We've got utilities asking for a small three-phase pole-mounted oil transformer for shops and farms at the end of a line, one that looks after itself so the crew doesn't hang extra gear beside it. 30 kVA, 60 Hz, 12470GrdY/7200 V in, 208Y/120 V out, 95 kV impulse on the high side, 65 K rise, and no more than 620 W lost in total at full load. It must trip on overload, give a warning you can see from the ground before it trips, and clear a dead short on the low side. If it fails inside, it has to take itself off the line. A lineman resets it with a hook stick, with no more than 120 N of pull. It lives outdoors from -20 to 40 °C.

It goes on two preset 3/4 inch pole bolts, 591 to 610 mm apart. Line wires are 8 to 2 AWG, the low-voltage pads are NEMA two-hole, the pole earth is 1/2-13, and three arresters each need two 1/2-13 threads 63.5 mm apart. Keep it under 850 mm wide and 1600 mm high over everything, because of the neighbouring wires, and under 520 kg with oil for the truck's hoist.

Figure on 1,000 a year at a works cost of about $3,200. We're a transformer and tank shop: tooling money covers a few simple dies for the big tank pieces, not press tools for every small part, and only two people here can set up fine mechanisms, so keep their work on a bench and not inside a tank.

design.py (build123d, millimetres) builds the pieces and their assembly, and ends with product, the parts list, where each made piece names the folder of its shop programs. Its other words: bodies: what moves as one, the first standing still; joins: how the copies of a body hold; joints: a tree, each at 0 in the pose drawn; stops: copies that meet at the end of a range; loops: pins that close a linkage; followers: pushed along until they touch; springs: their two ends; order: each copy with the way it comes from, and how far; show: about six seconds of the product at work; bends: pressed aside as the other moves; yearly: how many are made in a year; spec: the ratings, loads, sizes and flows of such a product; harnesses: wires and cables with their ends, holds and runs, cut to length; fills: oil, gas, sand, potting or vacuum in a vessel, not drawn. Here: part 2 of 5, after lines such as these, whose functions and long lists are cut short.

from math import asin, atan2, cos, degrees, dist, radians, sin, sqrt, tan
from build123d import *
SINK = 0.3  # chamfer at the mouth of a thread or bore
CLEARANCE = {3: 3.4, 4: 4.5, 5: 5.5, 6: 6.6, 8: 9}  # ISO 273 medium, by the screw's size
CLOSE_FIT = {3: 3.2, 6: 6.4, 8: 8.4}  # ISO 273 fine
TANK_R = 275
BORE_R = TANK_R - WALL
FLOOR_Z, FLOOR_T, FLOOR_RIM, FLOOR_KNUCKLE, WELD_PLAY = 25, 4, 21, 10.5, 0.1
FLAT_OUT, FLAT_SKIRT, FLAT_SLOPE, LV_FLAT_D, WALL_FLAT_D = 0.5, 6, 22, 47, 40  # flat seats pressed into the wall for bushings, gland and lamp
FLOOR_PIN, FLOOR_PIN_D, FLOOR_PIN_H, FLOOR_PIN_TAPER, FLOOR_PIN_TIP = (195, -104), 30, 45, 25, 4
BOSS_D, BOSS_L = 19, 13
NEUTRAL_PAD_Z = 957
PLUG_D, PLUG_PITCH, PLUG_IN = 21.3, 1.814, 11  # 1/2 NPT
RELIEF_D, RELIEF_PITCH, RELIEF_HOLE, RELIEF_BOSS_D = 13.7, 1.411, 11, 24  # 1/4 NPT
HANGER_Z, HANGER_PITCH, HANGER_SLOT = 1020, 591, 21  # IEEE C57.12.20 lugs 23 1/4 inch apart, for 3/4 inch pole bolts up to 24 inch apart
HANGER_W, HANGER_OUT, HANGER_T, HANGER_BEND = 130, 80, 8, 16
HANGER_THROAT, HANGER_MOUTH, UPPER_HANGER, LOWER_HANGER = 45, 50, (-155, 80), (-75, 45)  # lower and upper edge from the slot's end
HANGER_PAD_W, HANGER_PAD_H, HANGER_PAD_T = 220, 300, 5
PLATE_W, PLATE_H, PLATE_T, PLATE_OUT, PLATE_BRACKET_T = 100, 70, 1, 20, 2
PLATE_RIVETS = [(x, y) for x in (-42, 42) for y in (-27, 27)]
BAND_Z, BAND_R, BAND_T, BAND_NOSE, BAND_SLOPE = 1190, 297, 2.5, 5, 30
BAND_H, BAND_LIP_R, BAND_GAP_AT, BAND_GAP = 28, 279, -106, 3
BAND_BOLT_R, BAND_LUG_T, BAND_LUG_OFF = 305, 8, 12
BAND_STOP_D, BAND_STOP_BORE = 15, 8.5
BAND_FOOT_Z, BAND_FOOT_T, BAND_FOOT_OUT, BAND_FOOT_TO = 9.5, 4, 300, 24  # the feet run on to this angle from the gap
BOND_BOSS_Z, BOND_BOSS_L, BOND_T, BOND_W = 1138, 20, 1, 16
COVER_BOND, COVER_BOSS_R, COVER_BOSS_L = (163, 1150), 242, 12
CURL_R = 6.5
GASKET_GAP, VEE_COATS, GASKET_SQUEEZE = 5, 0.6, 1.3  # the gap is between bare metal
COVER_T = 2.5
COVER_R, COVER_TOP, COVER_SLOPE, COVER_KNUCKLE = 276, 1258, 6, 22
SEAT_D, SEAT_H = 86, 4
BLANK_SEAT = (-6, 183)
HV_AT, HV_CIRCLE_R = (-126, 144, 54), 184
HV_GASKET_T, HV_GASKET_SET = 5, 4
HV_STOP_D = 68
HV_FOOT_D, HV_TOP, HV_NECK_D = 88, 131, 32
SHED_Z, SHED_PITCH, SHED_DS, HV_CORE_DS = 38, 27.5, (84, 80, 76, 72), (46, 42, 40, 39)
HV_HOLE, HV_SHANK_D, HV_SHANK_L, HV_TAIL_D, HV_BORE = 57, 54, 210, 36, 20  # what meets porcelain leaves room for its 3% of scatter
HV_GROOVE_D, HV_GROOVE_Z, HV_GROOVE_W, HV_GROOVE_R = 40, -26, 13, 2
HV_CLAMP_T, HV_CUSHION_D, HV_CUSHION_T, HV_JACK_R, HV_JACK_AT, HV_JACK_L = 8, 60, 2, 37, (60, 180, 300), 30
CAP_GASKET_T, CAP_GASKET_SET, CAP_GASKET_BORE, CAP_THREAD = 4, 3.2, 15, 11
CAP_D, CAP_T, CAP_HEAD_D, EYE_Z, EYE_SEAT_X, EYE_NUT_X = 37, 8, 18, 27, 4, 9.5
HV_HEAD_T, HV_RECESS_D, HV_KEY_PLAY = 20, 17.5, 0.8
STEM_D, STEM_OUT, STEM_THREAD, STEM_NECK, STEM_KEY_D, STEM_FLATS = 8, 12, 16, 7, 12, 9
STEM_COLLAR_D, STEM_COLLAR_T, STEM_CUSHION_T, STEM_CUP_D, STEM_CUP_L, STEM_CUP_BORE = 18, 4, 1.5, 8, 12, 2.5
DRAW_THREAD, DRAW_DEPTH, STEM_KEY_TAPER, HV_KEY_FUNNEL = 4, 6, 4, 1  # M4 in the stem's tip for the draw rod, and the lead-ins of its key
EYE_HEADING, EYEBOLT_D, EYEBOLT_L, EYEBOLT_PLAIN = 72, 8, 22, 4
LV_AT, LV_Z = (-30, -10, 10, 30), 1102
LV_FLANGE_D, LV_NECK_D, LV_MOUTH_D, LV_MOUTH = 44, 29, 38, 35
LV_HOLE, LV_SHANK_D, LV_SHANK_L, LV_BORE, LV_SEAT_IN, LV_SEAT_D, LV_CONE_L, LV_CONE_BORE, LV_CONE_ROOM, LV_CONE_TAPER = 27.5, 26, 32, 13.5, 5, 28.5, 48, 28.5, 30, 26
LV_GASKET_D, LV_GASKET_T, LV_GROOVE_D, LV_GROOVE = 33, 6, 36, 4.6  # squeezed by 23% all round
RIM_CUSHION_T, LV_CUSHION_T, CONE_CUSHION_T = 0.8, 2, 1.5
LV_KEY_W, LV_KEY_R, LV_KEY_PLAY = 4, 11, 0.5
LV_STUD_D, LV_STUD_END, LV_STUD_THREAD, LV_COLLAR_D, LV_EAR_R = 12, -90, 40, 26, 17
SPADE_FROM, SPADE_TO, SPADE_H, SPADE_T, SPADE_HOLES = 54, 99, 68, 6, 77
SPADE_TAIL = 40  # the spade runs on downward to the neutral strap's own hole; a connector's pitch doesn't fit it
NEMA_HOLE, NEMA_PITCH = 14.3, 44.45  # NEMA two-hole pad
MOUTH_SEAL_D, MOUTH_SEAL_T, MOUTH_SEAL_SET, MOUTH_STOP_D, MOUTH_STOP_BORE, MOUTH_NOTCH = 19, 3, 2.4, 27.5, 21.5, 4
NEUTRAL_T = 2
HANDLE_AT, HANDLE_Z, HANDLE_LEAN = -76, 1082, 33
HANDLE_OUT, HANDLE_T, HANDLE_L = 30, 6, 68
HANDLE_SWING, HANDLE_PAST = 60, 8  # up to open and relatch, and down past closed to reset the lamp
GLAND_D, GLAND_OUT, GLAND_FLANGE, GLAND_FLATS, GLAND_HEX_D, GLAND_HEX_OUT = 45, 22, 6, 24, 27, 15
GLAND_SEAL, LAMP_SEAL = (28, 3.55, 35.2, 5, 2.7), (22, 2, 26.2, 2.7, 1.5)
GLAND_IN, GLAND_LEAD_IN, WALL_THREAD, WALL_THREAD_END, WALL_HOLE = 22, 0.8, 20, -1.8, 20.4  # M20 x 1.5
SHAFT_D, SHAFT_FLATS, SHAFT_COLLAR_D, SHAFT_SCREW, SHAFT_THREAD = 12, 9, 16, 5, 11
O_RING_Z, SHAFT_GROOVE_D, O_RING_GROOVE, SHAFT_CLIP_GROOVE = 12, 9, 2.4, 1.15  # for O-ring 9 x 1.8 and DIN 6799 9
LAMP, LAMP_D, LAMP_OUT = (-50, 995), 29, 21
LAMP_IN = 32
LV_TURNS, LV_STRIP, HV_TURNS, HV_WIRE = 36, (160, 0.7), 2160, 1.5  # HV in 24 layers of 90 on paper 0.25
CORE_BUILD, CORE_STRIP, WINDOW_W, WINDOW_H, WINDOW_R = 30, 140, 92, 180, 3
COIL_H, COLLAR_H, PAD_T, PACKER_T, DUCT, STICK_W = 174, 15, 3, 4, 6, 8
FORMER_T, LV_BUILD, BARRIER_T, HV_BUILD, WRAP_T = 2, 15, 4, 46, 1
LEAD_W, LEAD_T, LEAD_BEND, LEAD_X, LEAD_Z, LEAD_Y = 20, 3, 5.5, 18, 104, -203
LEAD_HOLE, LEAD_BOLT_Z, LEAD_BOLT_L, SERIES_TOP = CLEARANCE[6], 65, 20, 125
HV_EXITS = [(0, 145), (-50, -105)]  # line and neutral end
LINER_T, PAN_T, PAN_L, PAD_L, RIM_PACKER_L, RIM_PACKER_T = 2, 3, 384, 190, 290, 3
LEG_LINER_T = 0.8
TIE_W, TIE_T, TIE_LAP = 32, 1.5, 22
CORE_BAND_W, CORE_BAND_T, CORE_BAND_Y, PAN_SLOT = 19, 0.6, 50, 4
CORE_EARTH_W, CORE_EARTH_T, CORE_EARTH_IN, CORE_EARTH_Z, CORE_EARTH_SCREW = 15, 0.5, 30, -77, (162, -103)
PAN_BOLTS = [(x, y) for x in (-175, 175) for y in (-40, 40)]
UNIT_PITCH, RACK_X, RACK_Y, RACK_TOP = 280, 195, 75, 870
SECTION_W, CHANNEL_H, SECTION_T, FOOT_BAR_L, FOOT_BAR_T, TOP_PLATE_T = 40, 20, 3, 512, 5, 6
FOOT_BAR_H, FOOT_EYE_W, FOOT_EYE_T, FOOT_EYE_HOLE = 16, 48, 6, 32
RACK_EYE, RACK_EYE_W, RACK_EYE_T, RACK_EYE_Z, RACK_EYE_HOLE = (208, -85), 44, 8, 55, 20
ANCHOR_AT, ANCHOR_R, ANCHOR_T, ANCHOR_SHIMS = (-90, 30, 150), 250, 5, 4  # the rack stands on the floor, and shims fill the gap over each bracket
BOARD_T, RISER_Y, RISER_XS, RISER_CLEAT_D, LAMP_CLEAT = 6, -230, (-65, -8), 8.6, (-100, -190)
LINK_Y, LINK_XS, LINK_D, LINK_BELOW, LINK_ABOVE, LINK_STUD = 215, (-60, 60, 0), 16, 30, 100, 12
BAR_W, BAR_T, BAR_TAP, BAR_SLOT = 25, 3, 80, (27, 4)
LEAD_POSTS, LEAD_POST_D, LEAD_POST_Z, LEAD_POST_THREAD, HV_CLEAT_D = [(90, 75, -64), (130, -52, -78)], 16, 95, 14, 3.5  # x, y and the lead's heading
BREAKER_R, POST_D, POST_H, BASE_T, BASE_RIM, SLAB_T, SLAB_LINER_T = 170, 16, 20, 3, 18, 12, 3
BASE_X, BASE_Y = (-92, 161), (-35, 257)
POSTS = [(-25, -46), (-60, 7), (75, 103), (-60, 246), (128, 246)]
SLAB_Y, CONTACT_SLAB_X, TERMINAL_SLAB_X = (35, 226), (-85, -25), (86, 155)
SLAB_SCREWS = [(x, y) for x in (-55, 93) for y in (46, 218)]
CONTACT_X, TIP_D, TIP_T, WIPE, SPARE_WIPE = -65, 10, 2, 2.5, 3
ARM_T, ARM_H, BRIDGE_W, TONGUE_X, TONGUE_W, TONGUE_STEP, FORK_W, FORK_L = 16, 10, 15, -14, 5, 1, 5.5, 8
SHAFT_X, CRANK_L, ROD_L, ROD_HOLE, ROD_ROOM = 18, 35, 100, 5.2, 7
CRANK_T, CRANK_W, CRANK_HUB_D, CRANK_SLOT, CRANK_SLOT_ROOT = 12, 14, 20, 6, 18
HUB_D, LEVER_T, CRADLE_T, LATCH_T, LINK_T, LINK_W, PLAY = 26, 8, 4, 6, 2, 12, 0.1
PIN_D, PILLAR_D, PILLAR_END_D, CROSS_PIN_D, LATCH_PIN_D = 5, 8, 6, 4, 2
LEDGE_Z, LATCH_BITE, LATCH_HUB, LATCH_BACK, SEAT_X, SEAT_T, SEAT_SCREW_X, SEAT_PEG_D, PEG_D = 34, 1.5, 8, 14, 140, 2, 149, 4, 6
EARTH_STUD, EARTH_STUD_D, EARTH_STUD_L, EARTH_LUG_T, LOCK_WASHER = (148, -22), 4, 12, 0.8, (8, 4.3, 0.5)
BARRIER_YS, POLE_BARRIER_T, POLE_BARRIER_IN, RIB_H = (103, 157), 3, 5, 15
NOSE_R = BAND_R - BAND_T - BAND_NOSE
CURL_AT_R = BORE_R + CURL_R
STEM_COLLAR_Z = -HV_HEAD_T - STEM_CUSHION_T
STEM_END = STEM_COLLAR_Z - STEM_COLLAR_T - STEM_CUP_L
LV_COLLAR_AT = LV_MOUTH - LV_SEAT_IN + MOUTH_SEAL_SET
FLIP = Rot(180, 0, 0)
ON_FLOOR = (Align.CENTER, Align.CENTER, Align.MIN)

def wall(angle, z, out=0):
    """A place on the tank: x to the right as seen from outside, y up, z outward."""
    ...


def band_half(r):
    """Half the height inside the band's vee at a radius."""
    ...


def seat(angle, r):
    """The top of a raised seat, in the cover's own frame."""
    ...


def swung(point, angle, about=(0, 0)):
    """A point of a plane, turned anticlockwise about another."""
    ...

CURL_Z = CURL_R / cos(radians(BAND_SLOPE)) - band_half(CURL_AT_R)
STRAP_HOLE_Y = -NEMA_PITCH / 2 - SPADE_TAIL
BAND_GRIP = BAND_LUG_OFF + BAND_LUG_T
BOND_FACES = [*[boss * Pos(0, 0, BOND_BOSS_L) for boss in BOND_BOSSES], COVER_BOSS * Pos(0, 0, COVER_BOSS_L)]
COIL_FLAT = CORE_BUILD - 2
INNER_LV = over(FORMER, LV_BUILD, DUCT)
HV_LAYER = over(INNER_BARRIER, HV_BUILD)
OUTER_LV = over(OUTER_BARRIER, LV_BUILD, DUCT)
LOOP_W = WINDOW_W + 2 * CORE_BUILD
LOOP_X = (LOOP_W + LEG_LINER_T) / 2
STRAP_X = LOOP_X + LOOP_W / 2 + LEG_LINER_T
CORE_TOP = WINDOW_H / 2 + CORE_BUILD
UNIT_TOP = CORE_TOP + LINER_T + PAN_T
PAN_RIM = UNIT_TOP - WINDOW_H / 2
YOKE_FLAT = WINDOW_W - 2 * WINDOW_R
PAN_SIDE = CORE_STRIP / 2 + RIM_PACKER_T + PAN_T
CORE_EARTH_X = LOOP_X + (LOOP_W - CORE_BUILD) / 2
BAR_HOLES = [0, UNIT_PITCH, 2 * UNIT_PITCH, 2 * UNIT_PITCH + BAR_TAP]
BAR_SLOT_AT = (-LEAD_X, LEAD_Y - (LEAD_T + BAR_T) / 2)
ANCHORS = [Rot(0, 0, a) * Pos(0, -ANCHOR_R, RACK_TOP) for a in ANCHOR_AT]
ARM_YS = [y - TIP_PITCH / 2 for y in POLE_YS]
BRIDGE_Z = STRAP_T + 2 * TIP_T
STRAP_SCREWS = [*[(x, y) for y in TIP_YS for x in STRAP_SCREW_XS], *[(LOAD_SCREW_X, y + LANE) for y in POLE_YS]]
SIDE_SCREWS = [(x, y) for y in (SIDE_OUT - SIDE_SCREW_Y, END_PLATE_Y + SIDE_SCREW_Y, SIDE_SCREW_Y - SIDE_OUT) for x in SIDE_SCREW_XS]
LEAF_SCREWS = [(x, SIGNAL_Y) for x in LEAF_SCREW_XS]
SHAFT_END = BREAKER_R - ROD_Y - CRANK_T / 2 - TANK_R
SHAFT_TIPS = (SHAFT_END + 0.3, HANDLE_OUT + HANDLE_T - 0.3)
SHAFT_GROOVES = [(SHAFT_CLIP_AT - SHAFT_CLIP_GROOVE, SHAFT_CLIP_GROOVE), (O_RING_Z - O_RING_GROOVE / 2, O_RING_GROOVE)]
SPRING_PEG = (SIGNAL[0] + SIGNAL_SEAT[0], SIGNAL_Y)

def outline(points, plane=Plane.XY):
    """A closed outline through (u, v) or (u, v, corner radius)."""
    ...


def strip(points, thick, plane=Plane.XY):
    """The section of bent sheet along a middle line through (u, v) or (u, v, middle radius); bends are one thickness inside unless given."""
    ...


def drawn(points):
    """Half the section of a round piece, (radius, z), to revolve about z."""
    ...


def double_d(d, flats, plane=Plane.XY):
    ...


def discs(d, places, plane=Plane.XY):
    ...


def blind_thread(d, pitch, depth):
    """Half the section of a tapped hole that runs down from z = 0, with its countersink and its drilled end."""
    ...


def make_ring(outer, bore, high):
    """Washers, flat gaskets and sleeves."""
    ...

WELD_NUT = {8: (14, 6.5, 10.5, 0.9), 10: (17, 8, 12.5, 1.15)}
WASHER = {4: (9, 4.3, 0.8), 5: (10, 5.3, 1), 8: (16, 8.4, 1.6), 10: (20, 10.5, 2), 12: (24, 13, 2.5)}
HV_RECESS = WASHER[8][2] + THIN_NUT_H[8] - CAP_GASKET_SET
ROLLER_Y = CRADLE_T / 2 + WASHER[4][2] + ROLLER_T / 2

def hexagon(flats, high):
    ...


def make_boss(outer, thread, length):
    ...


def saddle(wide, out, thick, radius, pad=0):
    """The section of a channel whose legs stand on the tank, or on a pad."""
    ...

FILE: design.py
def make_hanger(low, high):
    """Its slot opens downward and drops over the pole bolt, whose head passes inside the channel."""
    r, mouth = HANGER_SLOT / 2, HANGER_MOUTH / 2
    with BuildPart() as hanger:
        extrude(Pos(0, (low + high) / 2) * saddle(HANGER_W, HANGER_OUT, HANGER_T, HANGER_BEND, HANGER_PAD_T), (high - low) / 2, both=True)
        extrude(outline([(-mouth, low), (-r, -HANGER_THROAT, 40), (-r, r, r), (r, r, r), (r, -HANGER_THROAT, 40), (mouth, low)]), HANGER_OUT, mode=Mode.SUBTRACT)
    return hanger.part


def make_upper_hanger():
    """It carries the whole weight, and the pull of the overhang."""
    return make_hanger(*UPPER_HANGER)


def make_lower_hanger():
    return make_hanger(*LOWER_HANGER)


def make_plate_bracket():
    with BuildPart() as bracket:
        extrude(saddle(PLATE_W + 10, PLATE_OUT, PLATE_BRACKET_T, 3), PLATE_H / 2, both=True)
        extrude(discs(CLEARANCE[3], PLATE_RIVETS), PLATE_OUT, mode=Mode.SUBTRACT)
    return bracket.part


def make_nameplate():
    with BuildPart() as plate:
        with BuildSketch():
            RectangleRounded(PLATE_W, PLATE_H, 3)
        extrude(amount=PLATE_T)
        with Locations(*PLATE_RIVETS):
            Hole(CLOSE_FIT[3] / 2)
    return plate.part


def make_plug():
    with BuildPart() as plug:
        revolve(drawn([(0, -PLUG_IN), (PLUG_D / 2 - 1, -PLUG_IN), (PLUG_D / 2, 1 - PLUG_IN), (PLUG_D / 2, 4), (PLUG_D / 2 - 1, 5), (0, 5)]), Axis.Z)
        with BuildSketch():
            RectangleRounded(14, 14, 1.5)
        extrude(amount=16)
    return plug.part


def make_relief_valve():
    with BuildPart() as valve:
        revolve(drawn([(0, -10), (RELIEF_D / 2, -10), (RELIEF_D / 2, 4), (9, 4), (9, 30, 2), (2, 30), (2, 36), (0, 36)]), Axis.Z)
        with Locations((0, 0, 3)):
            add(hexagon(19, 8))
        with Locations(Pos(0, -10, 34) * Rot(0, 0, 20)):
            Torus(10, 1.2)
    return valve.part


# ---- Cover and band; their origin is the middle of the band
def cover_profile(depth, trim):
    """All that lies under the cover's outer face (depth 0) or under its inner face (depth COVER_T)."""
    slope, top, side, drop = tan(radians(COVER_SLOPE)), COVER_TOP - BAND_Z - depth, COVER_R - depth, depth / cos(radians(BAND_SLOPE))
    return outline([(0, top - 10 * slope), (10, top - 10 * slope, 100), (side, top - side * slope, COVER_KNUCKLE - depth), (side, band_half(side) - drop, 1.5 * COVER_T + depth),
                    (trim, band_half(trim) - drop), (trim, -100), (0, -100)], Plane.YZ)


def seat_profile(depth):
    r, skirt = SEAT_D / 2 + 1 - depth * tan(radians(22.5)), 9
    return drawn([(0, -depth), (r, -depth, 2 * COVER_T - depth), (r + skirt, -depth - skirt), (0, -depth - skirt)])


def make_cover(trim=NOSE_R + 0.5):
    seats = [seat(a, HV_CIRCLE_R) for a in HV_AT]
    with BuildPart() as cover:
        for depth, mode in [(0, Mode.ADD), (COVER_T, Mode.SUBTRACT)]:
            revolve(cover_profile(depth, trim), Axis.Z, mode=mode)
            for place in [*seats, seat(*BLANK_SEAT)]:
                revolve(place * seat_profile(depth), place.z_axis, mode=mode)
        with Locations(*seats):
            Cylinder(HV_HOLE / 2, 4 * COVER_T, mode=Mode.SUBTRACT)
    return cover.part


def make_cover_gasket():
    """Of 50 Shore A. It sits on the curl, square to the cover's lip."""
    centre, top = (CURL_AT_R, CURL_Z), CURL_R + GASKET_GAP - VEE_COATS + GASKET_SQUEEZE
    corners = [(*swung((CURL_AT_R + u, CURL_Z + v), -BAND_SLOPE, centre), r) for u, v, r in [(-4.5, 4, 0), (4.5, 4, 0), (4.5, top, 2), (-4.5, top, 2)]]
    with BuildPart() as gasket:
        revolve(outline(corners, Plane.YZ), Axis.Z)
        revolve(discs(2 * CURL_R, [centre], Plane.YZ), Axis.Z, mode=Mode.SUBTRACT)
    return gasket.part


def make_cover_band():
    mid = BAND_NOSE + BAND_T / 2
    lip = band_half(TANK_R) + BAND_T / 2 / cos(radians(BAND_SLOPE))
    section = strip([(TANK_R, -lip), (NOSE_R + mid / sin(radians(BAND_SLOPE)), 0, mid), (TANK_R, lip)], BAND_T, Plane.XZ.rotated((0, 0, BAND_GAP / 2)))
    with BuildPart() as band:
        revolve(section, Axis.Z, 360 - BAND_GAP)
        add(Pos(0, 0, -BAND_H / 2) * make_ring(2 * BAND_R + 2, 2 * BAND_LIP_R, BAND_H), mode=Mode.INTERSECT)
    return band.part


def make_band_lug():
    """Its origin is the bolt; x points to the tank."""
    nose, back = BAND_NOSE + BAND_T, 18
    apex = BAND_BOLT_R - sqrt(NOSE_R**2 - BAND_LUG_OFF**2) - nose / sin(radians(BAND_SLOPE)) - 0.05
    mouth = (back - apex) * tan(radians(BAND_SLOPE))
    with BuildPart() as lug:
        extrude(outline([(back, mouth), (back, 13.5), (6, 13.5, 10), (-9.5, 8, 9), (-9.5, -8, 9), (6, -13.5, 10), (back, -13.5), (back, -mouth), (apex, 0, nose)]), BAND_LUG_T)
        Hole(CLEARANCE[8] / 2)
    return lug.part


def make_band_foot():
    """Two behind each lug, welded along the band's flanks, carry the bolt's moment. Its origin is the tank's axis; x points to the gap."""
    root = NOSE_R + ((BAND_NOSE + BAND_T) / cos(radians(BAND_SLOPE)) - BAND_FOOT_Z) / tan(radians(BAND_SLOPE))
    with BuildPart() as foot:
        with BuildSketch():
            add(outline([(TANK_R, BAND_GRIP), (BAND_FOOT_OUT, BAND_GRIP), (*swung((BAND_FOOT_OUT, 0), 0.6 * BAND_FOOT_TO), 200), (*swung((root + BAND_FOOT_T, 0), BAND_FOOT_TO), 2), swung((TANK_R, 0), BAND_FOOT_TO)]))
            Circle(root, mode=Mode.SUBTRACT)
        extrude(amount=BAND_FOOT_T / 2, both=True)
    return foot.part


def make_band_stop():
    """The lugs meet it when the gasket has its squeeze, and the bolt then comes tight."""
    return make_ring(BAND_STOP_D, BAND_STOP_BORE, 2 * BAND_LUG_OFF)


def make_bonding_strap():
    """It earths the band. Its origin is the face of its boss; an ear turns in under the band bolt's head."""
    t, rise, out = BOND_T, BAND_Z - BOND_BOSS_Z, BAND_BOLT_R - TANK_R - BOND_BOSS_L
    back, low, high, x = out + 6, rise - 24, rise - 15, BAND_GRIP + BOND_T / 2
    side = Plane(origin=(0, 0, 0), x_dir=(0, 1, 0), z_dir=(1, 0, 0))
    with BuildPart() as strap:
        extrude(strip([(-9, t / 2), (10, t / 2, 4), (low - 3, back, 4), (high, back)], t, side), BOND_W / 2, both=True)
        extrude(strip([(0, back), (x, back), (x, out - 4.5)], t, Plane.XZ.offset(-high)), high - low)
        extrude(outline([(low, out - 4.5), (rise - 8, out - 4.5, 2), (rise - 5, out - 7, 5), (rise + 8, out - 7, 7), (rise + 8, out + 7, 7), (rise - 5, out + 7, 5), (high + 2, out + 4), (low, out + 4)],
                        side.offset(BAND_GRIP)), t)
        extrude(discs(CLOSE_FIT[8], [(rise, out)], side), 2 * x, mode=Mode.SUBTRACT)
        Hole(CLOSE_FIT[8] / 2)
    return strap.part


def make_cover_strap():
    """It earths the cover, from boss to boss round the band. Its origin is the foot of the boss on the tank."""
    boss, face, out = wall(*COVER_BOND).inverse() * BOND_FACES[2] * Pos(0, 0, BOND_T / 2), BOND_BOSS_L + BOND_T / 2, BAND_R - TANK_R + 6
    end = (boss * Pos(0, 10)).position
    corner = end.Y - (out - end.Z) * tan(radians(COVER_SLOPE))
    with BuildPart() as strap:
        extrude(strip([(-10, face), (12, face, 4), (24, out, 4), (corner, out, 6), (end.Y, end.Z)], BOND_T, Plane.YZ), BOND_W / 2, both=True)
        with Locations(Pos(0, 0, face), boss):
            Cylinder(CLEARANCE[8] / 2, 2 * BOND_T, mode=Mode.SUBTRACT)
    return strap.part


# ---- High-voltage bushing, of the draw-lead kind. A rod, dropped through the bushing of the hanging cover, is screwed into the stem's tip.
# When the cover is down, each stem in turn is drawn up and turned by its rod until the key enters; washer and nut go on over the rod.
def make_hv_porcelain():
    shank, groove, foot = HV_SHANK_D / 2, HV_GROOVE_D / 2, HV_FOOT_D / 2
    points = [(HV_BORE / 2, -HV_SHANK_L), (HV_TAIL_D / 2, -HV_SHANK_L, 3), (shank, -45), (shank, HV_GROOVE_Z, 0.5), (groove, HV_GROOVE_Z, HV_GROOVE_R), (groove, HV_GROOVE_Z + HV_GROOVE_W, HV_GROOVE_R),
              (shank, HV_GROOVE_Z + HV_GROOVE_W + 2), (shank, 0, 1), (foot - 1, 0, 2), (foot, 15, 3)]
    for k, (d, below, above) in enumerate(zip(SHED_DS, HV_CORE_DS, [*HV_CORE_DS[1:], HV_NECK_D])):
        z = SHED_Z + k * SHED_PITCH
        points += [(below / 2, 19, 3)] * (k == 0) + [(below / 2, z - 5, 3), (d / 2, z - 3.5, 2.5), (d / 2, z + 2.5, 3), (above / 2, z + 7.5, 2.5)]
    with BuildPart() as porcelain:
        revolve(drawn([*points, (HV_NECK_D / 2, HV_TOP, 0.5), (0, HV_TOP), (0, HV_TOP - HV_HEAD_T), (HV_BORE / 2, HV_TOP - HV_HEAD_T, 1)]), Axis.Z)
        # The head keys the stem, and sinks its washer
        extrude(double_d(STEM_KEY_D + HV_KEY_PLAY, STEM_FLATS + HV_KEY_PLAY), HV_TOP, mode=Mode.SUBTRACT)
        ceiling = porcelain.faces().filter_by(Axis.Z).sort_by_distance((0, 0, HV_TOP - HV_HEAD_T))[0]
        chamfer(ceiling.inner_wires()[0].edges(), HV_KEY_FUNNEL)
        with Locations((0, 0, HV_TOP)):
            Hole(HV_RECESS_D / 2, HV_RECESS)
    return porcelain.part


def make_hv_gasket():
    return make_ring(SEAT_D - 2, HV_STOP_D, HV_GASKET_T)


def make_gasket_stop():
    """The porcelain's foot comes down on it when the gasket round it has its squeeze."""
    return make_ring(HV_STOP_D, HV_HOLE, HV_GASKET_SET)


def make_cap_gasket():
    return make_ring(HV_NECK_D - 1, CAP_GASKET_BORE, CAP_GASKET_T)


def eye_room():
    """In the cap: the slot for the eye, and the hole for its shank."""
    with BuildPart() as room:
        extrude(outline([(-4.4, EYE_Z + 12), (-4.4, EYE_Z - 8, 0.8), (4.4, EYE_Z - 8, 0.8), (4.4, EYE_Z + 12)], Plane.YZ.offset(EYE_SEAT_X)), -CAP_HEAD_D)
        fillet(room.faces().sort_by(Axis.X)[-1].edges().sort_by(Axis.Z)[:-1], 0.5)
        extrude(discs(EYEBOLT_D + 0.5, [(0, EYE_Z)], Plane.YZ), EYE_NUT_X)
    return room.part


def make_hv_cap():
    """It is jammed on the stem's nut, which locks both and ends the squeeze of its gasket."""
    head = CAP_HEAD_D / 2
    with BuildPart() as cap:
        revolve(drawn([(0, 0), (CAP_D / 2, 0, 1), (CAP_D / 2, CAP_T, 3), (6.5, CAP_T, 1), (6.5, EYE_Z - 10),
                       (head, EYE_Z - 7), (head, EYE_Z + 9, 2), (0, EYE_Z + 9)]), Axis.Z)
        extrude(discs(14, [(0, EYE_Z)], Plane.YZ), EYE_NUT_X)
        add(eye_room(), mode=Mode.SUBTRACT)
        # The groove that the line wire is drawn into
        extrude(discs(8, [(-head - 1, EYE_Z)], Plane.XZ), head, both=True, mode=Mode.SUBTRACT)
        revolve(FLIP * blind_thread(STEM_D, 1.25, CAP_THREAD), Axis.Z, mode=Mode.SUBTRACT)
    return cap.part


def make_eyebolt():
    """M8, for line wire of 8 to 2 AWG; its origin is the face that bottoms in the cap."""
    r = EYEBOLT_D / 2
    with BuildPart() as bolt:
        extrude(outline([(-7, 0), (-7, -15, 7), (7, -15, 7), (7, 0)], Plane.XZ), r + 0.1, both=True)
        revolve(drawn([(0, 0), (r, 0), (r, EYEBOLT_L - 1), (r - 1, EYEBOLT_L), (0, EYEBOLT_L)]), Axis.Z)
        extrude(discs(8, [(0, -8)], Plane.XZ), 5, both=True, mode=Mode.SUBTRACT)
    return bolt.part


def make_hv_stem():
    """The lead is brazed into its cup on the bench, and its flats keep it from turning. Its origin is the porcelain's top."""
    r, key, collar, cup, under = STEM_D / 2, STEM_KEY_D / 2, STEM_COLLAR_D / 2, STEM_CUP_D / 2, STEM_COLLAR_Z - STEM_COLLAR_T
    bore, floor = STEM_CUP_BORE / 2, STEM_END + STEM_CUP_L
    with BuildPart() as stem:
        revolve(drawn([(0, floor + bore * tan(radians(20))), (bore, floor), (bore, STEM_END), (cup, STEM_END, 1), (cup, under), (collar, under, 2), (collar, STEM_COLLAR_Z), (key, STEM_COLLAR_Z),
                       (key, -STEM_NECK - STEM_KEY_TAPER), (r, -STEM_NECK), (r, STEM_OUT - 1), (r - 1, STEM_OUT), (0, STEM_OUT)]), Axis.Z)
        revolve(Pos(0, 0, STEM_OUT) * blind_thread(DRAW_THREAD, 0.7, DRAW_DEPTH), Axis.Z, mode=Mode.SUBTRACT)
        with Locations(*[(0, side * (STEM_FLATS / 2 + 2), STEM_COLLAR_Z) for side in (-1, 1)]):
            Box(STEM_KEY_D, 4, HV_HEAD_T, align=ON_FLOOR, mode=Mode.SUBTRACT)
    return stem.part


def make_stem_cushion():
    return make_ring(STEM_COLLAR_D, STEM_KEY_D + 0.2, STEM_CUSHION_T)


def make_horseshoe(d, thick):
    with BuildPart() as shoe:
        with BuildSketch():
            Circle(d / 2)
            with Locations((d / 2, 0)):
                SlotCenterToCenter(d, HV_GROOVE_D + 2 * HV_GROOVE_R, mode=Mode.SUBTRACT)
        extrude(amount=thick)
    return shoe.part


def make_clamp_cushion():
    return make_horseshoe(HV_CUSHION_D, HV_CUSHION_T)


def make_hv_clamp():
    """It lies on its cushion in the porcelain's groove; three screws, tightened to 2 N m, jack it away from the cover with 5 kN."""
    with BuildPart() as clamp:
        add(make_horseshoe(2 * HV_JACK_R + 20, HV_CLAMP_T))
        with Locations(*[swung((HV_JACK_R, 0), a) for a in HV_JACK_AT]):
            Hole(3)
    return clamp.part


# ---- Low-voltage bushing; the origin of porcelain and terminal is the outside of the flat seat
def make_lv_porcelain():
    """Both seals lie in recesses, each inside a fibre ring that ends its squeeze and takes the stud's pull, so that no metal bears on the glaze.
    The shank stands above the cold oil, and keeps 34 of air between wall and stud, as the neck does outside: enough for 30 kV impulse."""
    flange, neck, mouth, groove, step = LV_FLANGE_D / 2, LV_NECK_D / 2, LV_MOUTH_D / 2, LV_GROOVE_D / 2, LV_SEAT_D / 2
    with BuildPart() as porcelain:
        revolve(drawn([(LV_BORE / 2, -LV_SHANK_L), (LV_SHANK_D / 2, -LV_SHANK_L, 1.5), (LV_SHANK_D / 2, LV_GROOVE), (groove, LV_GROOVE, 1), (groove, RIM_CUSHION_T, 0.5), (flange, RIM_CUSHION_T, 1), (flange, 13, 2),
                       (neck, 19, 3), (neck, 23, 3), (mouth, 27, 2), (mouth, LV_MOUTH, 3), (step, LV_MOUTH), (step, LV_MOUTH - LV_SEAT_IN, 0.5), (LV_BORE / 2, LV_MOUTH - LV_SEAT_IN)]), Axis.Z)
        # Notches that key the terminal
        with Locations((0, 0, LV_MOUTH)):
            Box(SPADE_T + 2 * LV_KEY_PLAY, LV_MOUTH_D, 2 * MOUTH_NOTCH, mode=Mode.SUBTRACT)
        # The keyway for the tongue in the tank's hole
        with Locations((0, LV_KEY_R - LV_KEY_PLAY, -LV_SHANK_L)):
            Box(LV_KEY_W + 2 * LV_KEY_PLAY, LV_KEY_R, LV_SHANK_L + 2 * LV_KEY_PLAY, align=(Align.CENTER, Align.MIN, Align.MIN), mode=Mode.SUBTRACT)
    return porcelain.part


def make_lv_cone():
    # The stud draws cone and porcelain onto the wall, as fired porcelain takes no thread
    with BuildPart() as cone:
        revolve(drawn([(LV_CONE_BORE / 2, 0), (LV_FLANGE_D / 2, 0, 1), (LV_FLANGE_D / 2, LV_CONE_L - LV_CONE_TAPER, 5), (14, LV_CONE_L, 1.5), (LV_BORE / 2, LV_CONE_L), (LV_BORE / 2, LV_CONE_ROOM), (LV_CONE_BORE / 2, LV_CONE_ROOM, 1)]), Axis.Z)
    return cone.part


def make_lv_gasket():
    return make_ring(LV_GASKET_D, LV_SHANK_D, LV_GASKET_T)


def make_lv_cushion():
    return make_ring(LV_FLANGE_D, LV_HOLE, LV_CUSHION_T)


def make_rim_cushion():
    """The porcelain's rim lies on it all round, with 10 MPa."""
    return make_ring(LV_FLANGE_D, LV_GROOVE_D, RIM_CUSHION_T)


def make_cone_cushion():
    return make_ring(*WASHER[12][:2], CONE_CUSHION_T)


def make_mouth_stop():
    """The terminal's collar lies on it with 20 MPa."""
    return make_ring(MOUTH_STOP_D, MOUTH_STOP_BORE, MOUTH_SEAL_SET)


def make_mouth_seal():
    return make_ring(MOUTH_SEAL_D, LV_STUD_D, MOUTH_SEAL_T)


def make_lv_terminal():
    """One casting for phases and neutral, fitted with its long end down; the lowest hole is for the neutral strap alone."""
    stud, collar, half = LV_STUD_D / 2, LV_COLLAR_D / 2, SPADE_H / 2
    blade = [(LV_EAR_R, LV_COLLAR_AT), (LV_EAR_R, LV_MOUTH), (9, LV_MOUTH), (9, SPADE_FROM, 6), (half, SPADE_FROM, 9), (half, SPADE_TO, 9)]
    with BuildPart() as terminal:
        revolve(drawn([(0, LV_STUD_END), (stud - 1.2, LV_STUD_END), (stud, LV_STUD_END + 1.2), (stud, LV_COLLAR_AT), (collar, LV_COLLAR_AT), (collar, LV_MOUTH + 4, 2), (8, LV_MOUTH + 7),
                       (7, SPADE_FROM - 5, 6), (2, SPADE_FROM + 2), (0, SPADE_FROM + 2)]), Axis.Z)
        extrude(outline([*blade, *[(-p[0] - SPADE_TAIL * (p[0] == half), *p[1:]) for p in blade[::-1]]], Plane.YZ), SPADE_T / 2, both=True)
        extrude(discs(NEMA_HOLE, [(y, SPADE_HOLES) for y in (STRAP_HOLE_Y, -NEMA_PITCH / 2, NEMA_PITCH / 2)], Plane.YZ), SPADE_T, both=True, mode=Mode.SUBTRACT)
    return terminal.part


def neutral_strap_faces():
    """On the neutral strap's middle plane: its five creases from spade to pad, and the free corners of its head and foot."""
    x, z, out = (SPADE_T + NEUTRAL_T) / 2, NEUTRAL_T / 2, SPADE_HOLES - BOSS_L
    creases = [(Vector(x, 58, out + 15), Vector(x, 63, out - 18))]
    for left, (right_x, right_z) in [((19, 45, 85), (37, 56)), ((34, 35, 88), (65, 69)), ((21, 13, 43), (57, 33)), ((10, 16, z), (42, z))]:
        a, b = creases[-1]
        normal = (b - a).cross(Vector(left) - a)
        creases.append((Vector(left), Vector(right_x, a.Y - (normal.X * (right_x - a.X) + normal.Z * (right_z - a.Z)) / normal.Y, right_z)))
    head = [Vector(x, y, out + dz) for y, dz in [(96, -18), (102, -12), (102, 9), (96, 15)]]
    foot = [Vector(u, v, z) for u, v in [(21, -22), (13, -24), (-2, -20), (-13, -9), (-19, 9), (-6, 19)]]
    return creases, head, foot


def make_neutral_strap():
    """Its origin is the face of the neutral pad."""
    creases, head, foot = neutral_strap_faces()
    half, mid = NEUTRAL_T / 2, 1.5 * NEUTRAL_T
    faces, bends = [head], []
    for (a, b), before, after in zip(creases, [head, *creases], [*creases[1:], foot]):
        along = (b - a).normalized()
        back, on = [(p[0] - a - along * (p[0] - a).dot(along)).normalized() for p in (before, after)]
        angle = 180 - back.get_angle(on)
        setback = mid * tan(radians(angle / 2))
        centre = a + (back + on).normalized() * (mid / cos(radians(angle / 2)))
        spoke = (a + back * setback - centre).normalized()
        section = Face(Wire.make_polygon([p + back * setback + spoke * s for p, s in [(a, -half), (b, -half), (b, half), (a, half)]]))
        bends.append((section, Axis(centre, spoke.cross(-back)), angle))
        faces[-1] = [*faces[-1], a + back * setback, b + back * setback]
        faces.append([b + on * setback, a + on * setback])
    faces[-1] += foot[::-1]
    with BuildPart() as strap:
        for k, corners in enumerate(faces):
            face = Face(Wire.make_polygon(corners))
            extrude(face.translate(face.normal_at() * -half), NEUTRAL_T)
            if k < len(bends):
                revolve(*bends[k])
        Cylinder(7, 2 * NEUTRAL_T, mode=Mode.SUBTRACT)
        extrude(discs(14, [(LV_Z + STRAP_HOLE_Y - NEUTRAL_PAD_Z, SPADE_HOLES - BOSS_L)], Plane.YZ), SPADE_T, mode=Mode.SUBTRACT)
    return strap.part


# ---- Handle and lamp
def make_handle():
    with BuildPart() as handle:
        with BuildSketch():
            add(outline([(-10, -9, 8), (23, -21, 12), (52, -10), (HANDLE_L, -10), (HANDLE_L, 10), (52, 10), (23, 21, 12), (-10, 9, 8)]))
            with Locations((HANDLE_L, 0)):
                Circle(19)
                Circle(12.5, mode=Mode.SUBTRACT)
            add(double_d(SHAFT_D + 0.1, SHAFT_FLATS + 0.1), mode=Mode.SUBTRACT)
        extrude(amount=HANDLE_T)
    return handle.part


def seal_groove(seal):
    outer, wide, deep = seal[2:]
    return Pos(0, 0, FLAT_OUT) * make_ring(outer, outer - 2 * wide, deep)


def make_gland():
    """Held by its hexagon, it is drawn hard onto the flat seat with 20 N m, 5 kN; it would take 25 N m to rock it, and the handle gives 12."""
    bore, boss = SHAFT_D / 2, GLAND_HEX_D / 2
    with BuildPart() as gland:
        revolve(drawn([(bore, SINK - GLAND_IN), (bore + SINK, -GLAND_IN), (9, -GLAND_IN), (WALL_THREAD / 2, 1 - GLAND_IN), (WALL_THREAD / 2, FLAT_OUT), (GLAND_D / 2, FLAT_OUT), (GLAND_D / 2, GLAND_FLANGE, 1.5),
                       (boss, GLAND_FLANGE), (boss, GLAND_HEX_OUT, 1), (10, GLAND_HEX_OUT), (10, GLAND_OUT, 1), (bore + GLAND_LEAD_IN, GLAND_OUT), (bore, GLAND_OUT - GLAND_LEAD_IN / tan(radians(30)))]), Axis.Z)
        with BuildSketch(Plane.XY.offset(GLAND_FLANGE)):
            Circle(GLAND_D / 2)
            RegularPolygon(GLAND_FLATS / 2, 6, major_radius=False, mode=Mode.SUBTRACT)
        extrude(amount=GLAND_OUT, mode=Mode.SUBTRACT)
        add(seal_groove(GLAND_SEAL), mode=Mode.SUBTRACT)
    return gland.part


def make_lamp():
    """Its brass flange comes down on the flat seat round its O-ring."""
    r = LAMP_D / 2
    with BuildPart() as lamp:
        revolve(drawn([(0, -LAMP_IN), (8, -LAMP_IN), (8, -18), (WALL_THREAD / 2, -17), (WALL_THREAD / 2, FLAT_OUT), (r, FLAT_OUT), (r, 7, 1), (r - 1.5, 7), (r - 1.5, LAMP_OUT, 11), (0, LAMP_OUT)]), Axis.Z)
        add(seal_groove(LAMP_SEAL), mode=Mode.SUBTRACT)
    return lamp.part


def make_handle_shaft():
    """Its origin is the tank's outside. It runs in the gland alone, and flats at both ends drive handle and crank."""
    r, collar, low, top = SHAFT_D / 2 - 0.04, SHAFT_COLLAR_D / 2, *SHAFT_TIPS
    with BuildPart() as shaft:
        revolve(drawn([(0, low), (r - 0.5, low), (r, low + 0.5), (r, GLAND_OUT + 0.1), (collar, GLAND_OUT + 0.1), (collar, HANDLE_OUT), (r, HANDLE_OUT), (r, top - 0.5), (r - 0.5, top), (0, top)]), Axis.Z)
        for z, wide in SHAFT_GROOVES:
            add(Pos(0, 0, z) * make_ring(SHAFT_D, SHAFT_GROOVE_D, wide), mode=Mode.SUBTRACT)
        for end in (Pos(0, 0, top), Pos(0, 0, low) * FLIP):
            revolve(end * blind_thread(SHAFT_SCREW, 0.8, SHAFT_THREAD), Axis.Z, mode=Mode.SUBTRACT)
        with Locations(*[(0, side * (SHAFT_FLATS / 2 + 2), z) for side in (-1, 1) for z in (HANDLE_OUT, SHAFT_END)]):
            Box(SHAFT_D, 4, CRANK_T, align=ON_FLOOR, mode=Mode.SUBTRACT)
    return shaft.part


def crank_outline():
    with BuildSketch() as sketch:
        Circle(CRANK_HUB_D / 2)
        with Locations((CRANK_L / 2, 0)):
            SlotCenterToCenter(CRANK_L, CRANK_W)
        add(double_d(SHAFT_D + PLAY, SHAFT_FLATS + PLAY), rotation=HANDLE_LEAN - 90 + HANDLE_SWING / 2, mode=Mode.SUBTRACT)
    return sketch.sketch


def make_crank():
    """Its fork holds the rod's pin at both ends, and leaves the rod room to find its own plane."""
    with BuildPart() as crank:
        extrude(crank_outline(), CRANK_T / 2, both=True)
        with Locations((CRANK_L, 0)):
            Hole(PIN_D / 2)
        with BuildSketch(Plane.XZ):
            with Locations((CRANK_SLOT_ROOT + CRANK_L, 0)):
                SlotOverall(2 * CRANK_L, CRANK_SLOT)
        extrude(amount=CRANK_HUB_D, both=True, mode=Mode.SUBTRACT)
    return crank.part


# ---- Cores and coils
def make_core_loop():
    with BuildPart() as loop:
        with BuildSketch():
            RectangleRounded(LOOP_W, 2 * CORE_TOP, WINDOW_R + CORE_BUILD)
            RectangleRounded(WINDOW_W, WINDOW_H, WINDOW_R, mode=Mode.SUBTRACT)
            # Where the earth strip parts two turns
            with Locations((CORE_EARTH_X - LOOP_X, CORE_EARTH_Z)):
                Rectangle(CORE_EARTH_T, CORE_EARTH_W + 1, mode=Mode.SUBTRACT)
        extrude(amount=CORE_STRIP / 2, both=True)
    return loop.part


def make_layer(layer, high):
    x, y, build = layer
    with BuildPart() as tube:
        with BuildSketch():
            RectangleRounded(2 * (x + build), 2 * (y + build), x + build - COIL_FLAT)
            RectangleRounded(2 * x, 2 * y, x - COIL_FLAT, mode=Mode.SUBTRACT)
        extrude(amount=high / 2, both=True)
    return tube.part


def make_end_collar():
    with BuildPart() as collar:
        add(make_layer(HV_LAYER, COLLAR_H))
        with Locations(*HV_EXITS):
            Hole(4)
    return collar.part


def make_block(x, y, z):
    """Duct sticks, packers, pads, liners, barriers and flat bars."""
    with BuildPart() as block:
        Box(x, y, z, align=ON_FLOOR)
    return block.part


def make_duct_stick():
    return make_block(STICK_W, DUCT, COIL_H)

def make_leg_packer():
    return make_block(2 * COIL_FLAT, PACKER_T, COIL_H)


def make_yoke_pad():
    """Through it, yoke and pan press on the end of the coil."""
    return make_block(YOKE_FLAT, PAD_L, PAD_T)


def make_pan_liner():
    return make_block(YOKE_FLAT, CORE_STRIP, LINER_T)


def make_leg_liner():
    """It parts a loop from the bands and the tie strap, or from the other loop."""
    return make_block(LEG_LINER_T, CORE_STRIP, 2 * CORE_TOP)


def make_rim_packer():
    """It holds the core in the middle of the pan, and keeps the edges of its strip off the steel."""
    return make_block(RIM_PACKER_L, RIM_PACKER_T, PAN_RIM - 2 * PAN_T)


def make_start_lead():
    y = LEAD_T / 2 - INNER_LV[1]
    with BuildPart() as lead:
        extrude(strip([(y, -LV_STRIP[0] / 2), (y, LEAD_Z, LEAD_BEND), (LEAD_Y, LEAD_Z, LEAD_BEND), (LEAD_Y, LEAD_BOLT_Z - 12)], LEAD_T, Plane.YZ), LEAD_W / 2, both=True)
        extrude(discs(LEAD_HOLE, [(0, LEAD_BOLT_Z)], Plane.XZ.offset(-LEAD_Y)), LEAD_T, both=True, mode=Mode.SUBTRACT)
    return lead.part


def make_series_lead():
    """It crosses the HV winding from the inner half of the LV winding, and is welded to the start of the outer half."""
    inner, outer = -INNER_LV[1] - LV_BUILD - LEAD_T / 2, 1.5 * LEAD_T - OUTER_LV[1]
    with BuildPart() as lead:
        extrude(strip([(inner, -LV_STRIP[0] / 2), (inner, LEAD_Z, LEAD_BEND), (outer, LEAD_Z, LEAD_BEND), (outer, SERIES_TOP)], LEAD_T, Plane.YZ), LEAD_W / 2, both=True)
    return lead.part


def make_outer_start_lead():
    y = LEAD_T / 2 - OUTER_LV[1]
    with BuildPart() as lead:
        extrude(strip([(y, -LV_STRIP[0] / 2), (y, SERIES_TOP)], LEAD_T, Plane.YZ), LEAD_W / 2, both=True)
    return lead.part


def make_finish_lead():
    y = -OUTER_LV[1] - LV_BUILD - LEAD_T / 2
    with BuildPart() as lead:
        extrude(strip([(y, -LV_STRIP[0] / 2), (y, LEAD_Z, LEAD_BEND), (LEAD_Y - 10, LEAD_Z)], LEAD_T, Plane.YZ), LEAD_W / 2, both=True)
        extrude(discs(LEAD_HOLE, [(0, LEAD_Y)]), 2 * LEAD_Z, mode=Mode.SUBTRACT)
    return lead.part


def make_core_pan():
    y, (screw_x, screw_z) = PAN_SIDE - PAN_T / 2, CORE_EARTH_SCREW
    with BuildPart() as pan:
        extrude(strip([(-y, -PAN_RIM), (-y, -PAN_T / 2), (y, -PAN_T / 2), (y, -PAN_RIM)], PAN_T, Plane.YZ), PAN_L / 2, both=True)
        with Locations(*PAN_BOLTS):
            Hole(CLEARANCE[8] / 2)
        with Locations((-STRAP_X, 0), (STRAP_X, 0)):
            Box(PAN_SLOT, TIE_W + 1, 4 * PAN_T, mode=Mode.SUBTRACT)
            with Locations((0, -CORE_BAND_Y), (0, CORE_BAND_Y)):
                Box(PAN_SLOT, CORE_BAND_W + 1, 4 * PAN_T, mode=Mode.SUBTRACT)
        extrude(discs(CLEARANCE[5], [(side * screw_x, -UNIT_TOP - screw_z) for side in (-1, 1)], Plane.XZ), PAN_SIDE, both=True, mode=Mode.SUBTRACT)
    return pan.part


def make_tie_strap():
    """Its ends are bent over the banded pans, and take the coil's thrust in a fault."""
    z = UNIT_TOP + TIE_T / 2
    with BuildPart() as strap:
        extrude(strip([(-TIE_LAP, -z), (TIE_T / 2, -z), (TIE_T / 2, z), (-TIE_LAP, z)], TIE_T, Plane.XZ), TIE_W / 2, both=True)
    return strap.part


def make_core_band():
    """Pulled to 2 kN round both loops and both pans, and sealed on top: it shuts the laced joints and clamps the coil."""
    r = PAN_SLOT / 2
    with BuildPart() as band:
        with BuildSketch(Plane.XZ):
            RectangleRounded(2 * STRAP_X + 2 * CORE_BAND_T, 2 * (UNIT_TOP + CORE_BAND_T), r + CORE_BAND_T)
            RectangleRounded(2 * STRAP_X, 2 * UNIT_TOP, r, mode=Mode.SUBTRACT)
        extrude(amount=CORE_BAND_W / 2, both=True)
        with Locations((0, 0, UNIT_TOP)):
            Box(30, CORE_BAND_W + 2, 3, align=ON_FLOOR)
    return band.part


def make_core_earth_strip():
    """Tucked between two turns of the outer leg and screwed to the lower pan, it is the loop's one earth. Its origin is the middle of the unit."""
    (x, z), y, half = CORE_EARTH_SCREW, -PAN_SIDE - CORE_EARTH_T / 2, CORE_EARTH_W / 2
    face = Plane.XZ.offset(PAN_SIDE)
    with BuildPart() as tab:
        extrude(strip([(CORE_EARTH_X, CORE_EARTH_IN - CORE_STRIP / 2), (CORE_EARTH_X, y), (x + half, y)], CORE_EARTH_T, Plane.XY.offset(CORE_EARTH_Z)), half, both=True)
        extrude(outline([(x - half, z - half, 3), (x + half, z - half, 3), (x + half, CORE_EARTH_Z), (x - half, CORE_EARTH_Z)], face), CORE_EARTH_T)
        extrude(discs(CLEARANCE[5], [CORE_EARTH_SCREW], face), CORE_EARTH_T, mode=Mode.SUBTRACT)
    return tab.part


def make_neutral_bar():
    with BuildPart() as bar:
        with Locations((0, BAR_HOLES[-1] / 2)):
            Box(BAR_W, BAR_HOLES[-1] + BAR_W, BAR_T, align=ON_FLOOR)
        with Locations(*[(0, y) for y in BAR_HOLES]):
            Hole(LEAD_HOLE / 2)
    return bar.part


def make_board(hv_hole):
    """A bow behind the coil for the HV leads or links, and an arm before it that braces the LV cables and the neutral bar."""
    out, inner, back, front = PAN_L / 2, LOOP_W + 6, LINK_Y + 20, RISER_Y - 14
    with BuildPart() as board:
        extrude(outline([(inner, -55, 5), (out, -55, 5), (out, 70, 20), (80, back, 20), (-80, back, 20), (-out, 70, 20), (-out, -95, 20), (-85, front, 20), (5, front, 5), (5, LEAD_Y + 8, 5),
                         (-85, LEAD_Y + 8, 10), (-inner, -80, 20), (-inner, 60, 20), (-65, LINK_Y - 20, 20), (65, LINK_Y - 20, 20), (inner, 60, 20)]), BOARD_T)
        with Locations(*PAN_BOLTS):
            Hole(CLEARANCE[8] / 2)
        with Locations(*[(x, RISER_Y) for x in RISER_XS]):
            Hole(RISER_CLEAT_D / 2)
        with Locations(*[(x, LINK_Y) for x in LINK_XS]):
            Hole(hv_hole / 2)
        with BuildSketch(Pos(*BAR_SLOT_AT)):
            SlotOverall(*BAR_SLOT)
        extrude(amount=BOARD_T, mode=Mode.SUBTRACT)
    return board.part


def make_lead_board():
    return make_board(HV_CLEAT_D)


def make_link_board():
    with BuildPart() as board:
        add(make_board(LINK_D + 0.5))
        with Locations(LAMP_CLEAT):
            Hole(1.75)
    return board.part


def make_fuse_link():
    r = LINK_D / 2
    with BuildPart() as link:
        revolve(drawn([(0, -LINK_BELOW - LINK_STUD), (3, -LINK_BELOW - LINK_STUD), (3, -LINK_BELOW), (6.5, -LINK_BELOW), (6.5, 8 - LINK_BELOW), (r, 8 - LINK_BELOW), (r, 0), (12, 0), (12, 5), (r, 5),
                       (r, LINK_ABOVE - 14), (9, LINK_ABOVE - 14), (9, LINK_ABOVE, 2), (3, LINK_ABOVE), (3, LINK_ABOVE + LINK_STUD), (0, LINK_ABOVE + LINK_STUD)]), Axis.Z)
    return link.part


# ---- Rack
def make_upright():
    w, t = SECTION_W, SECTION_T
    with BuildPart() as upright:
        extrude(outline([(0, 0), (w, 0), (w, t), (t, t), (t, w), (0, w)]), RACK_TOP - FLOOR_Z)
    return upright.part


def make_cross_channel():
    x, t, h = SECTION_W / 2, SECTION_T, CHANNEL_H
    with BuildPart() as channel:
        extrude(outline([(-x, 0), (x, 0), (x, -h), (x - t, -h), (x - t, -t), (t - x, -t), (t - x, -h), (-x, -h)], Plane.XZ), RACK_Y, both=True)
        with Locations(*[(0, y) for x, y in PAN_BOLTS if x > 0]):
            Hole(WELD_NUT[8][2] / 2)
    return channel.part


def make_foot_bar():
    """As the rack comes down, its ends keep the eyes over the points of the floor pins."""
    return make_block(FOOT_BAR_L, FOOT_BAR_T, FOOT_BAR_H)


def make_foot_eye():
    """It holds the rack's foot on a floor pin. Eyes, pins and anchor brackets are welded in matching jigs."""
    r, back = FOOT_EYE_W / 2, -FLOOR_PIN[1] - RACK_Y - FOOT_BAR_T
    with BuildPart() as eye:
        extrude(outline([(-r, back), (-r, -r, r), (r, -r, r), (r, back)]), FOOT_EYE_T)
        Hole(FOOT_EYE_HOLE / 2)
    return eye.part


def make_post():
    return make_boss(POST_D, 8, POST_H)


def make_top_plate():
    end, wide, arm, tip = RACK_X + SECTION_W, 105, SECTION_W / 2, 13
    x, y = ANCHORS[2].position.X, ANCHORS[2].position.Y
    half = [(end, wide, 10), (x + arm, wide, 15), (x + arm, y + tip - arm * tan(radians(30)) + 2, 5), (x - arm, y + tip + arm * tan(radians(30)) + 2, 8), (x - arm, wide, 15),
            (-end, wide, 10), (-end, arm, 5), (-ANCHOR_R - tip, arm, 5)]
    with BuildPart() as plate:
        with BuildSketch():
            add(outline([*half, *[(u, -v, r) for u, v, r in half[::-1]]]))
            # Windows for the oil
            with Locations((-45, 0)):
                RectangleRounded(170, 120, 30, mode=Mode.SUBTRACT)
            with Locations((145, 0)):
                RectangleRounded(70, 80, 30, mode=Mode.SUBTRACT)
        extrude(amount=TOP_PLATE_T)
        with Locations(*[(a.position.X, a.position.Y) for a in ANCHORS]):
            Hole(6)
        with Locations(*[post[:2] for post in LEAD_POSTS]):
            Hole(CLEARANCE[6] / 2)
    return plate.part


def make_rack_eye():
    """The active part hangs plumb from two of them, clear of the breaker."""
    r = RACK_EYE_W / 2
    with BuildPart() as eye:
        extrude(outline([(-r, 0), (r, 0), (r, RACK_EYE_Z + r, r), (-r, RACK_EYE_Z + r, r)]), RACK_EYE_T / 2, both=True)
        with Locations((0, RACK_EYE_Z)):
            Hole(RACK_EYE_HOLE / 2)
    return eye.part


def make_lead_post():
    """Two of them carry the third bushing's lead past the breaker."""
    with BuildPart() as post:
        Cylinder(LEAD_POST_D / 2, LEAD_POST_Z + LEAD_POST_D / 2, align=ON_FLOOR)
        revolve(FLIP * blind_thread(6, 1, LEAD_POST_THREAD), Axis.Z, mode=Mode.SUBTRACT)
        extrude(discs(HV_CLEAT_D, [(0, LEAD_POST_Z)], Plane.YZ), LEAD_POST_D, both=True, mode=Mode.SUBTRACT)
    return post.part


def make_anchor_bracket():
    y = ANCHOR_R - sqrt(BORE_R**2 - (SECTION_W / 2) ** 2) + ANCHOR_T / 2
    with BuildPart() as bracket:
        extrude(strip([(12, -ANCHOR_T / 2), (y, -ANCHOR_T / 2), (y, -50)], ANCHOR_T, Plane.YZ), SECTION_W / 2, both=True)
        Hole(WELD_NUT[10][2] / 2)
    return bracket.part


# ---- Breaker frame
def make_breaker_base():
    rear, front = BASE_X[0] + BASE_T / 2, BASE_X[1] - BASE_T / 2
    with BuildPart() as base:
        extrude(strip([(rear, -BASE_RIM), (rear, -BASE_T / 2), (front, -BASE_T / 2), (front, -BASE_RIM)], BASE_T, Plane.XZ.offset(-BASE_Y[1])), BASE_Y[1] - BASE_Y[0])
        # A tab for the post that takes the handle's push
        x, y = POSTS[0]
        extrude(outline([(x - 14, BASE_Y[0]), (x - 14, y - 12, 6), (x + 14, y - 12, 6), (x + 14, BASE_Y[0])]), -BASE_T)
        with Locations(*POSTS):
            Hole(CLEARANCE[8] / 2)
        with Locations(*SLAB_SCREWS, *SIDE_SCREWS, (SEAT_SCREW_X, ROLLER_Y)):
            Hole(CLEARANCE[5] / 2)
        with Locations(SPRING_PEG):
            Hole(PEG_D / 2 + PLAY)
        with Locations(EARTH_STUD):
            Hole(EARTH_STUD_D / 2)
    return base.part


def slab(xs, slot_ys):
    def on_it(places):
        return [p for p in places if xs[0] < p[0] < xs[1]]

    with BuildPart() as block:
        extrude(outline([(xs[0], SLAB_Y[0]), (xs[1], SLAB_Y[0]), (xs[1], SLAB_Y[1]), (xs[0], SLAB_Y[1])]), -SLAB_T)
        with Locations(*on_it(SLAB_SCREWS)):
            Hole(CLEARANCE[5] / 2)
        with Locations(*on_it(STRAP_SCREWS)):
            Hole(2)
        with Locations(*[(sum(xs) / 2, y) for y in slot_ys]):
            Box(xs[1] - xs[0], POLE_BARRIER_T + PLAY, 2 * POLE_BARRIER_IN, mode=Mode.SUBTRACT)
    return block.part


def make_contact_slab():
    return slab(CONTACT_SLAB_X, [*BARRIER_YS, *ARM_YS])


def make_terminal_slab():
    with BuildPart() as block:
        add(slab(TERMINAL_SLAB_X, ARM_YS))
        with Locations(*LEAF_SCREWS):
            Hole(1.5)
    return block.part


def make_pole_barrier():
    return make_block(CONTACT_SLAB_X[1] - CONTACT_SLAB_X[0], POLE_BARRIER_T, 60)


def make_strap_rib():
    """It stands between the two sides of an open pole, and is cut down under the bridge."""
    rear, step, low = CONTACT_SLAB_X[0], CONTACT_X + BRIDGE_W, BRIDGE_Z - WIPE
    with BuildPart() as rib:
        extrude(outline([(rear, -POLE_BARRIER_IN), (TERMINAL_SLAB_X[1], -POLE_BARRIER_IN), (TERMINAL_SLAB_X[1], RIB_H), (step, RIB_H), (step, low), (rear, low)]), POLE_BARRIER_T / 2, both=True)
    return rib.part


def make_slab_liner():
    """It shuts the holes of the live strap screws off from the base."""
    rear, front = CONTACT_SLAB_X[0], TERMINAL_SLAB_X[1]
    with BuildPart() as liner:
        extrude(outline([(rear, SLAB_Y[0]), (front, SLAB_Y[0]), (front, SLAB_Y[1]), (rear, SLAB_Y[1])]), SLAB_LINER_T)
        for d, places in [(CLEARANCE[5], SLAB_SCREWS), (PEG_D + 2 * PLAY, [SPRING_PEG]), (22, [POSTS[2]])]:
            with Locations(*places):
                Hole(d / 2)
    return liner.part
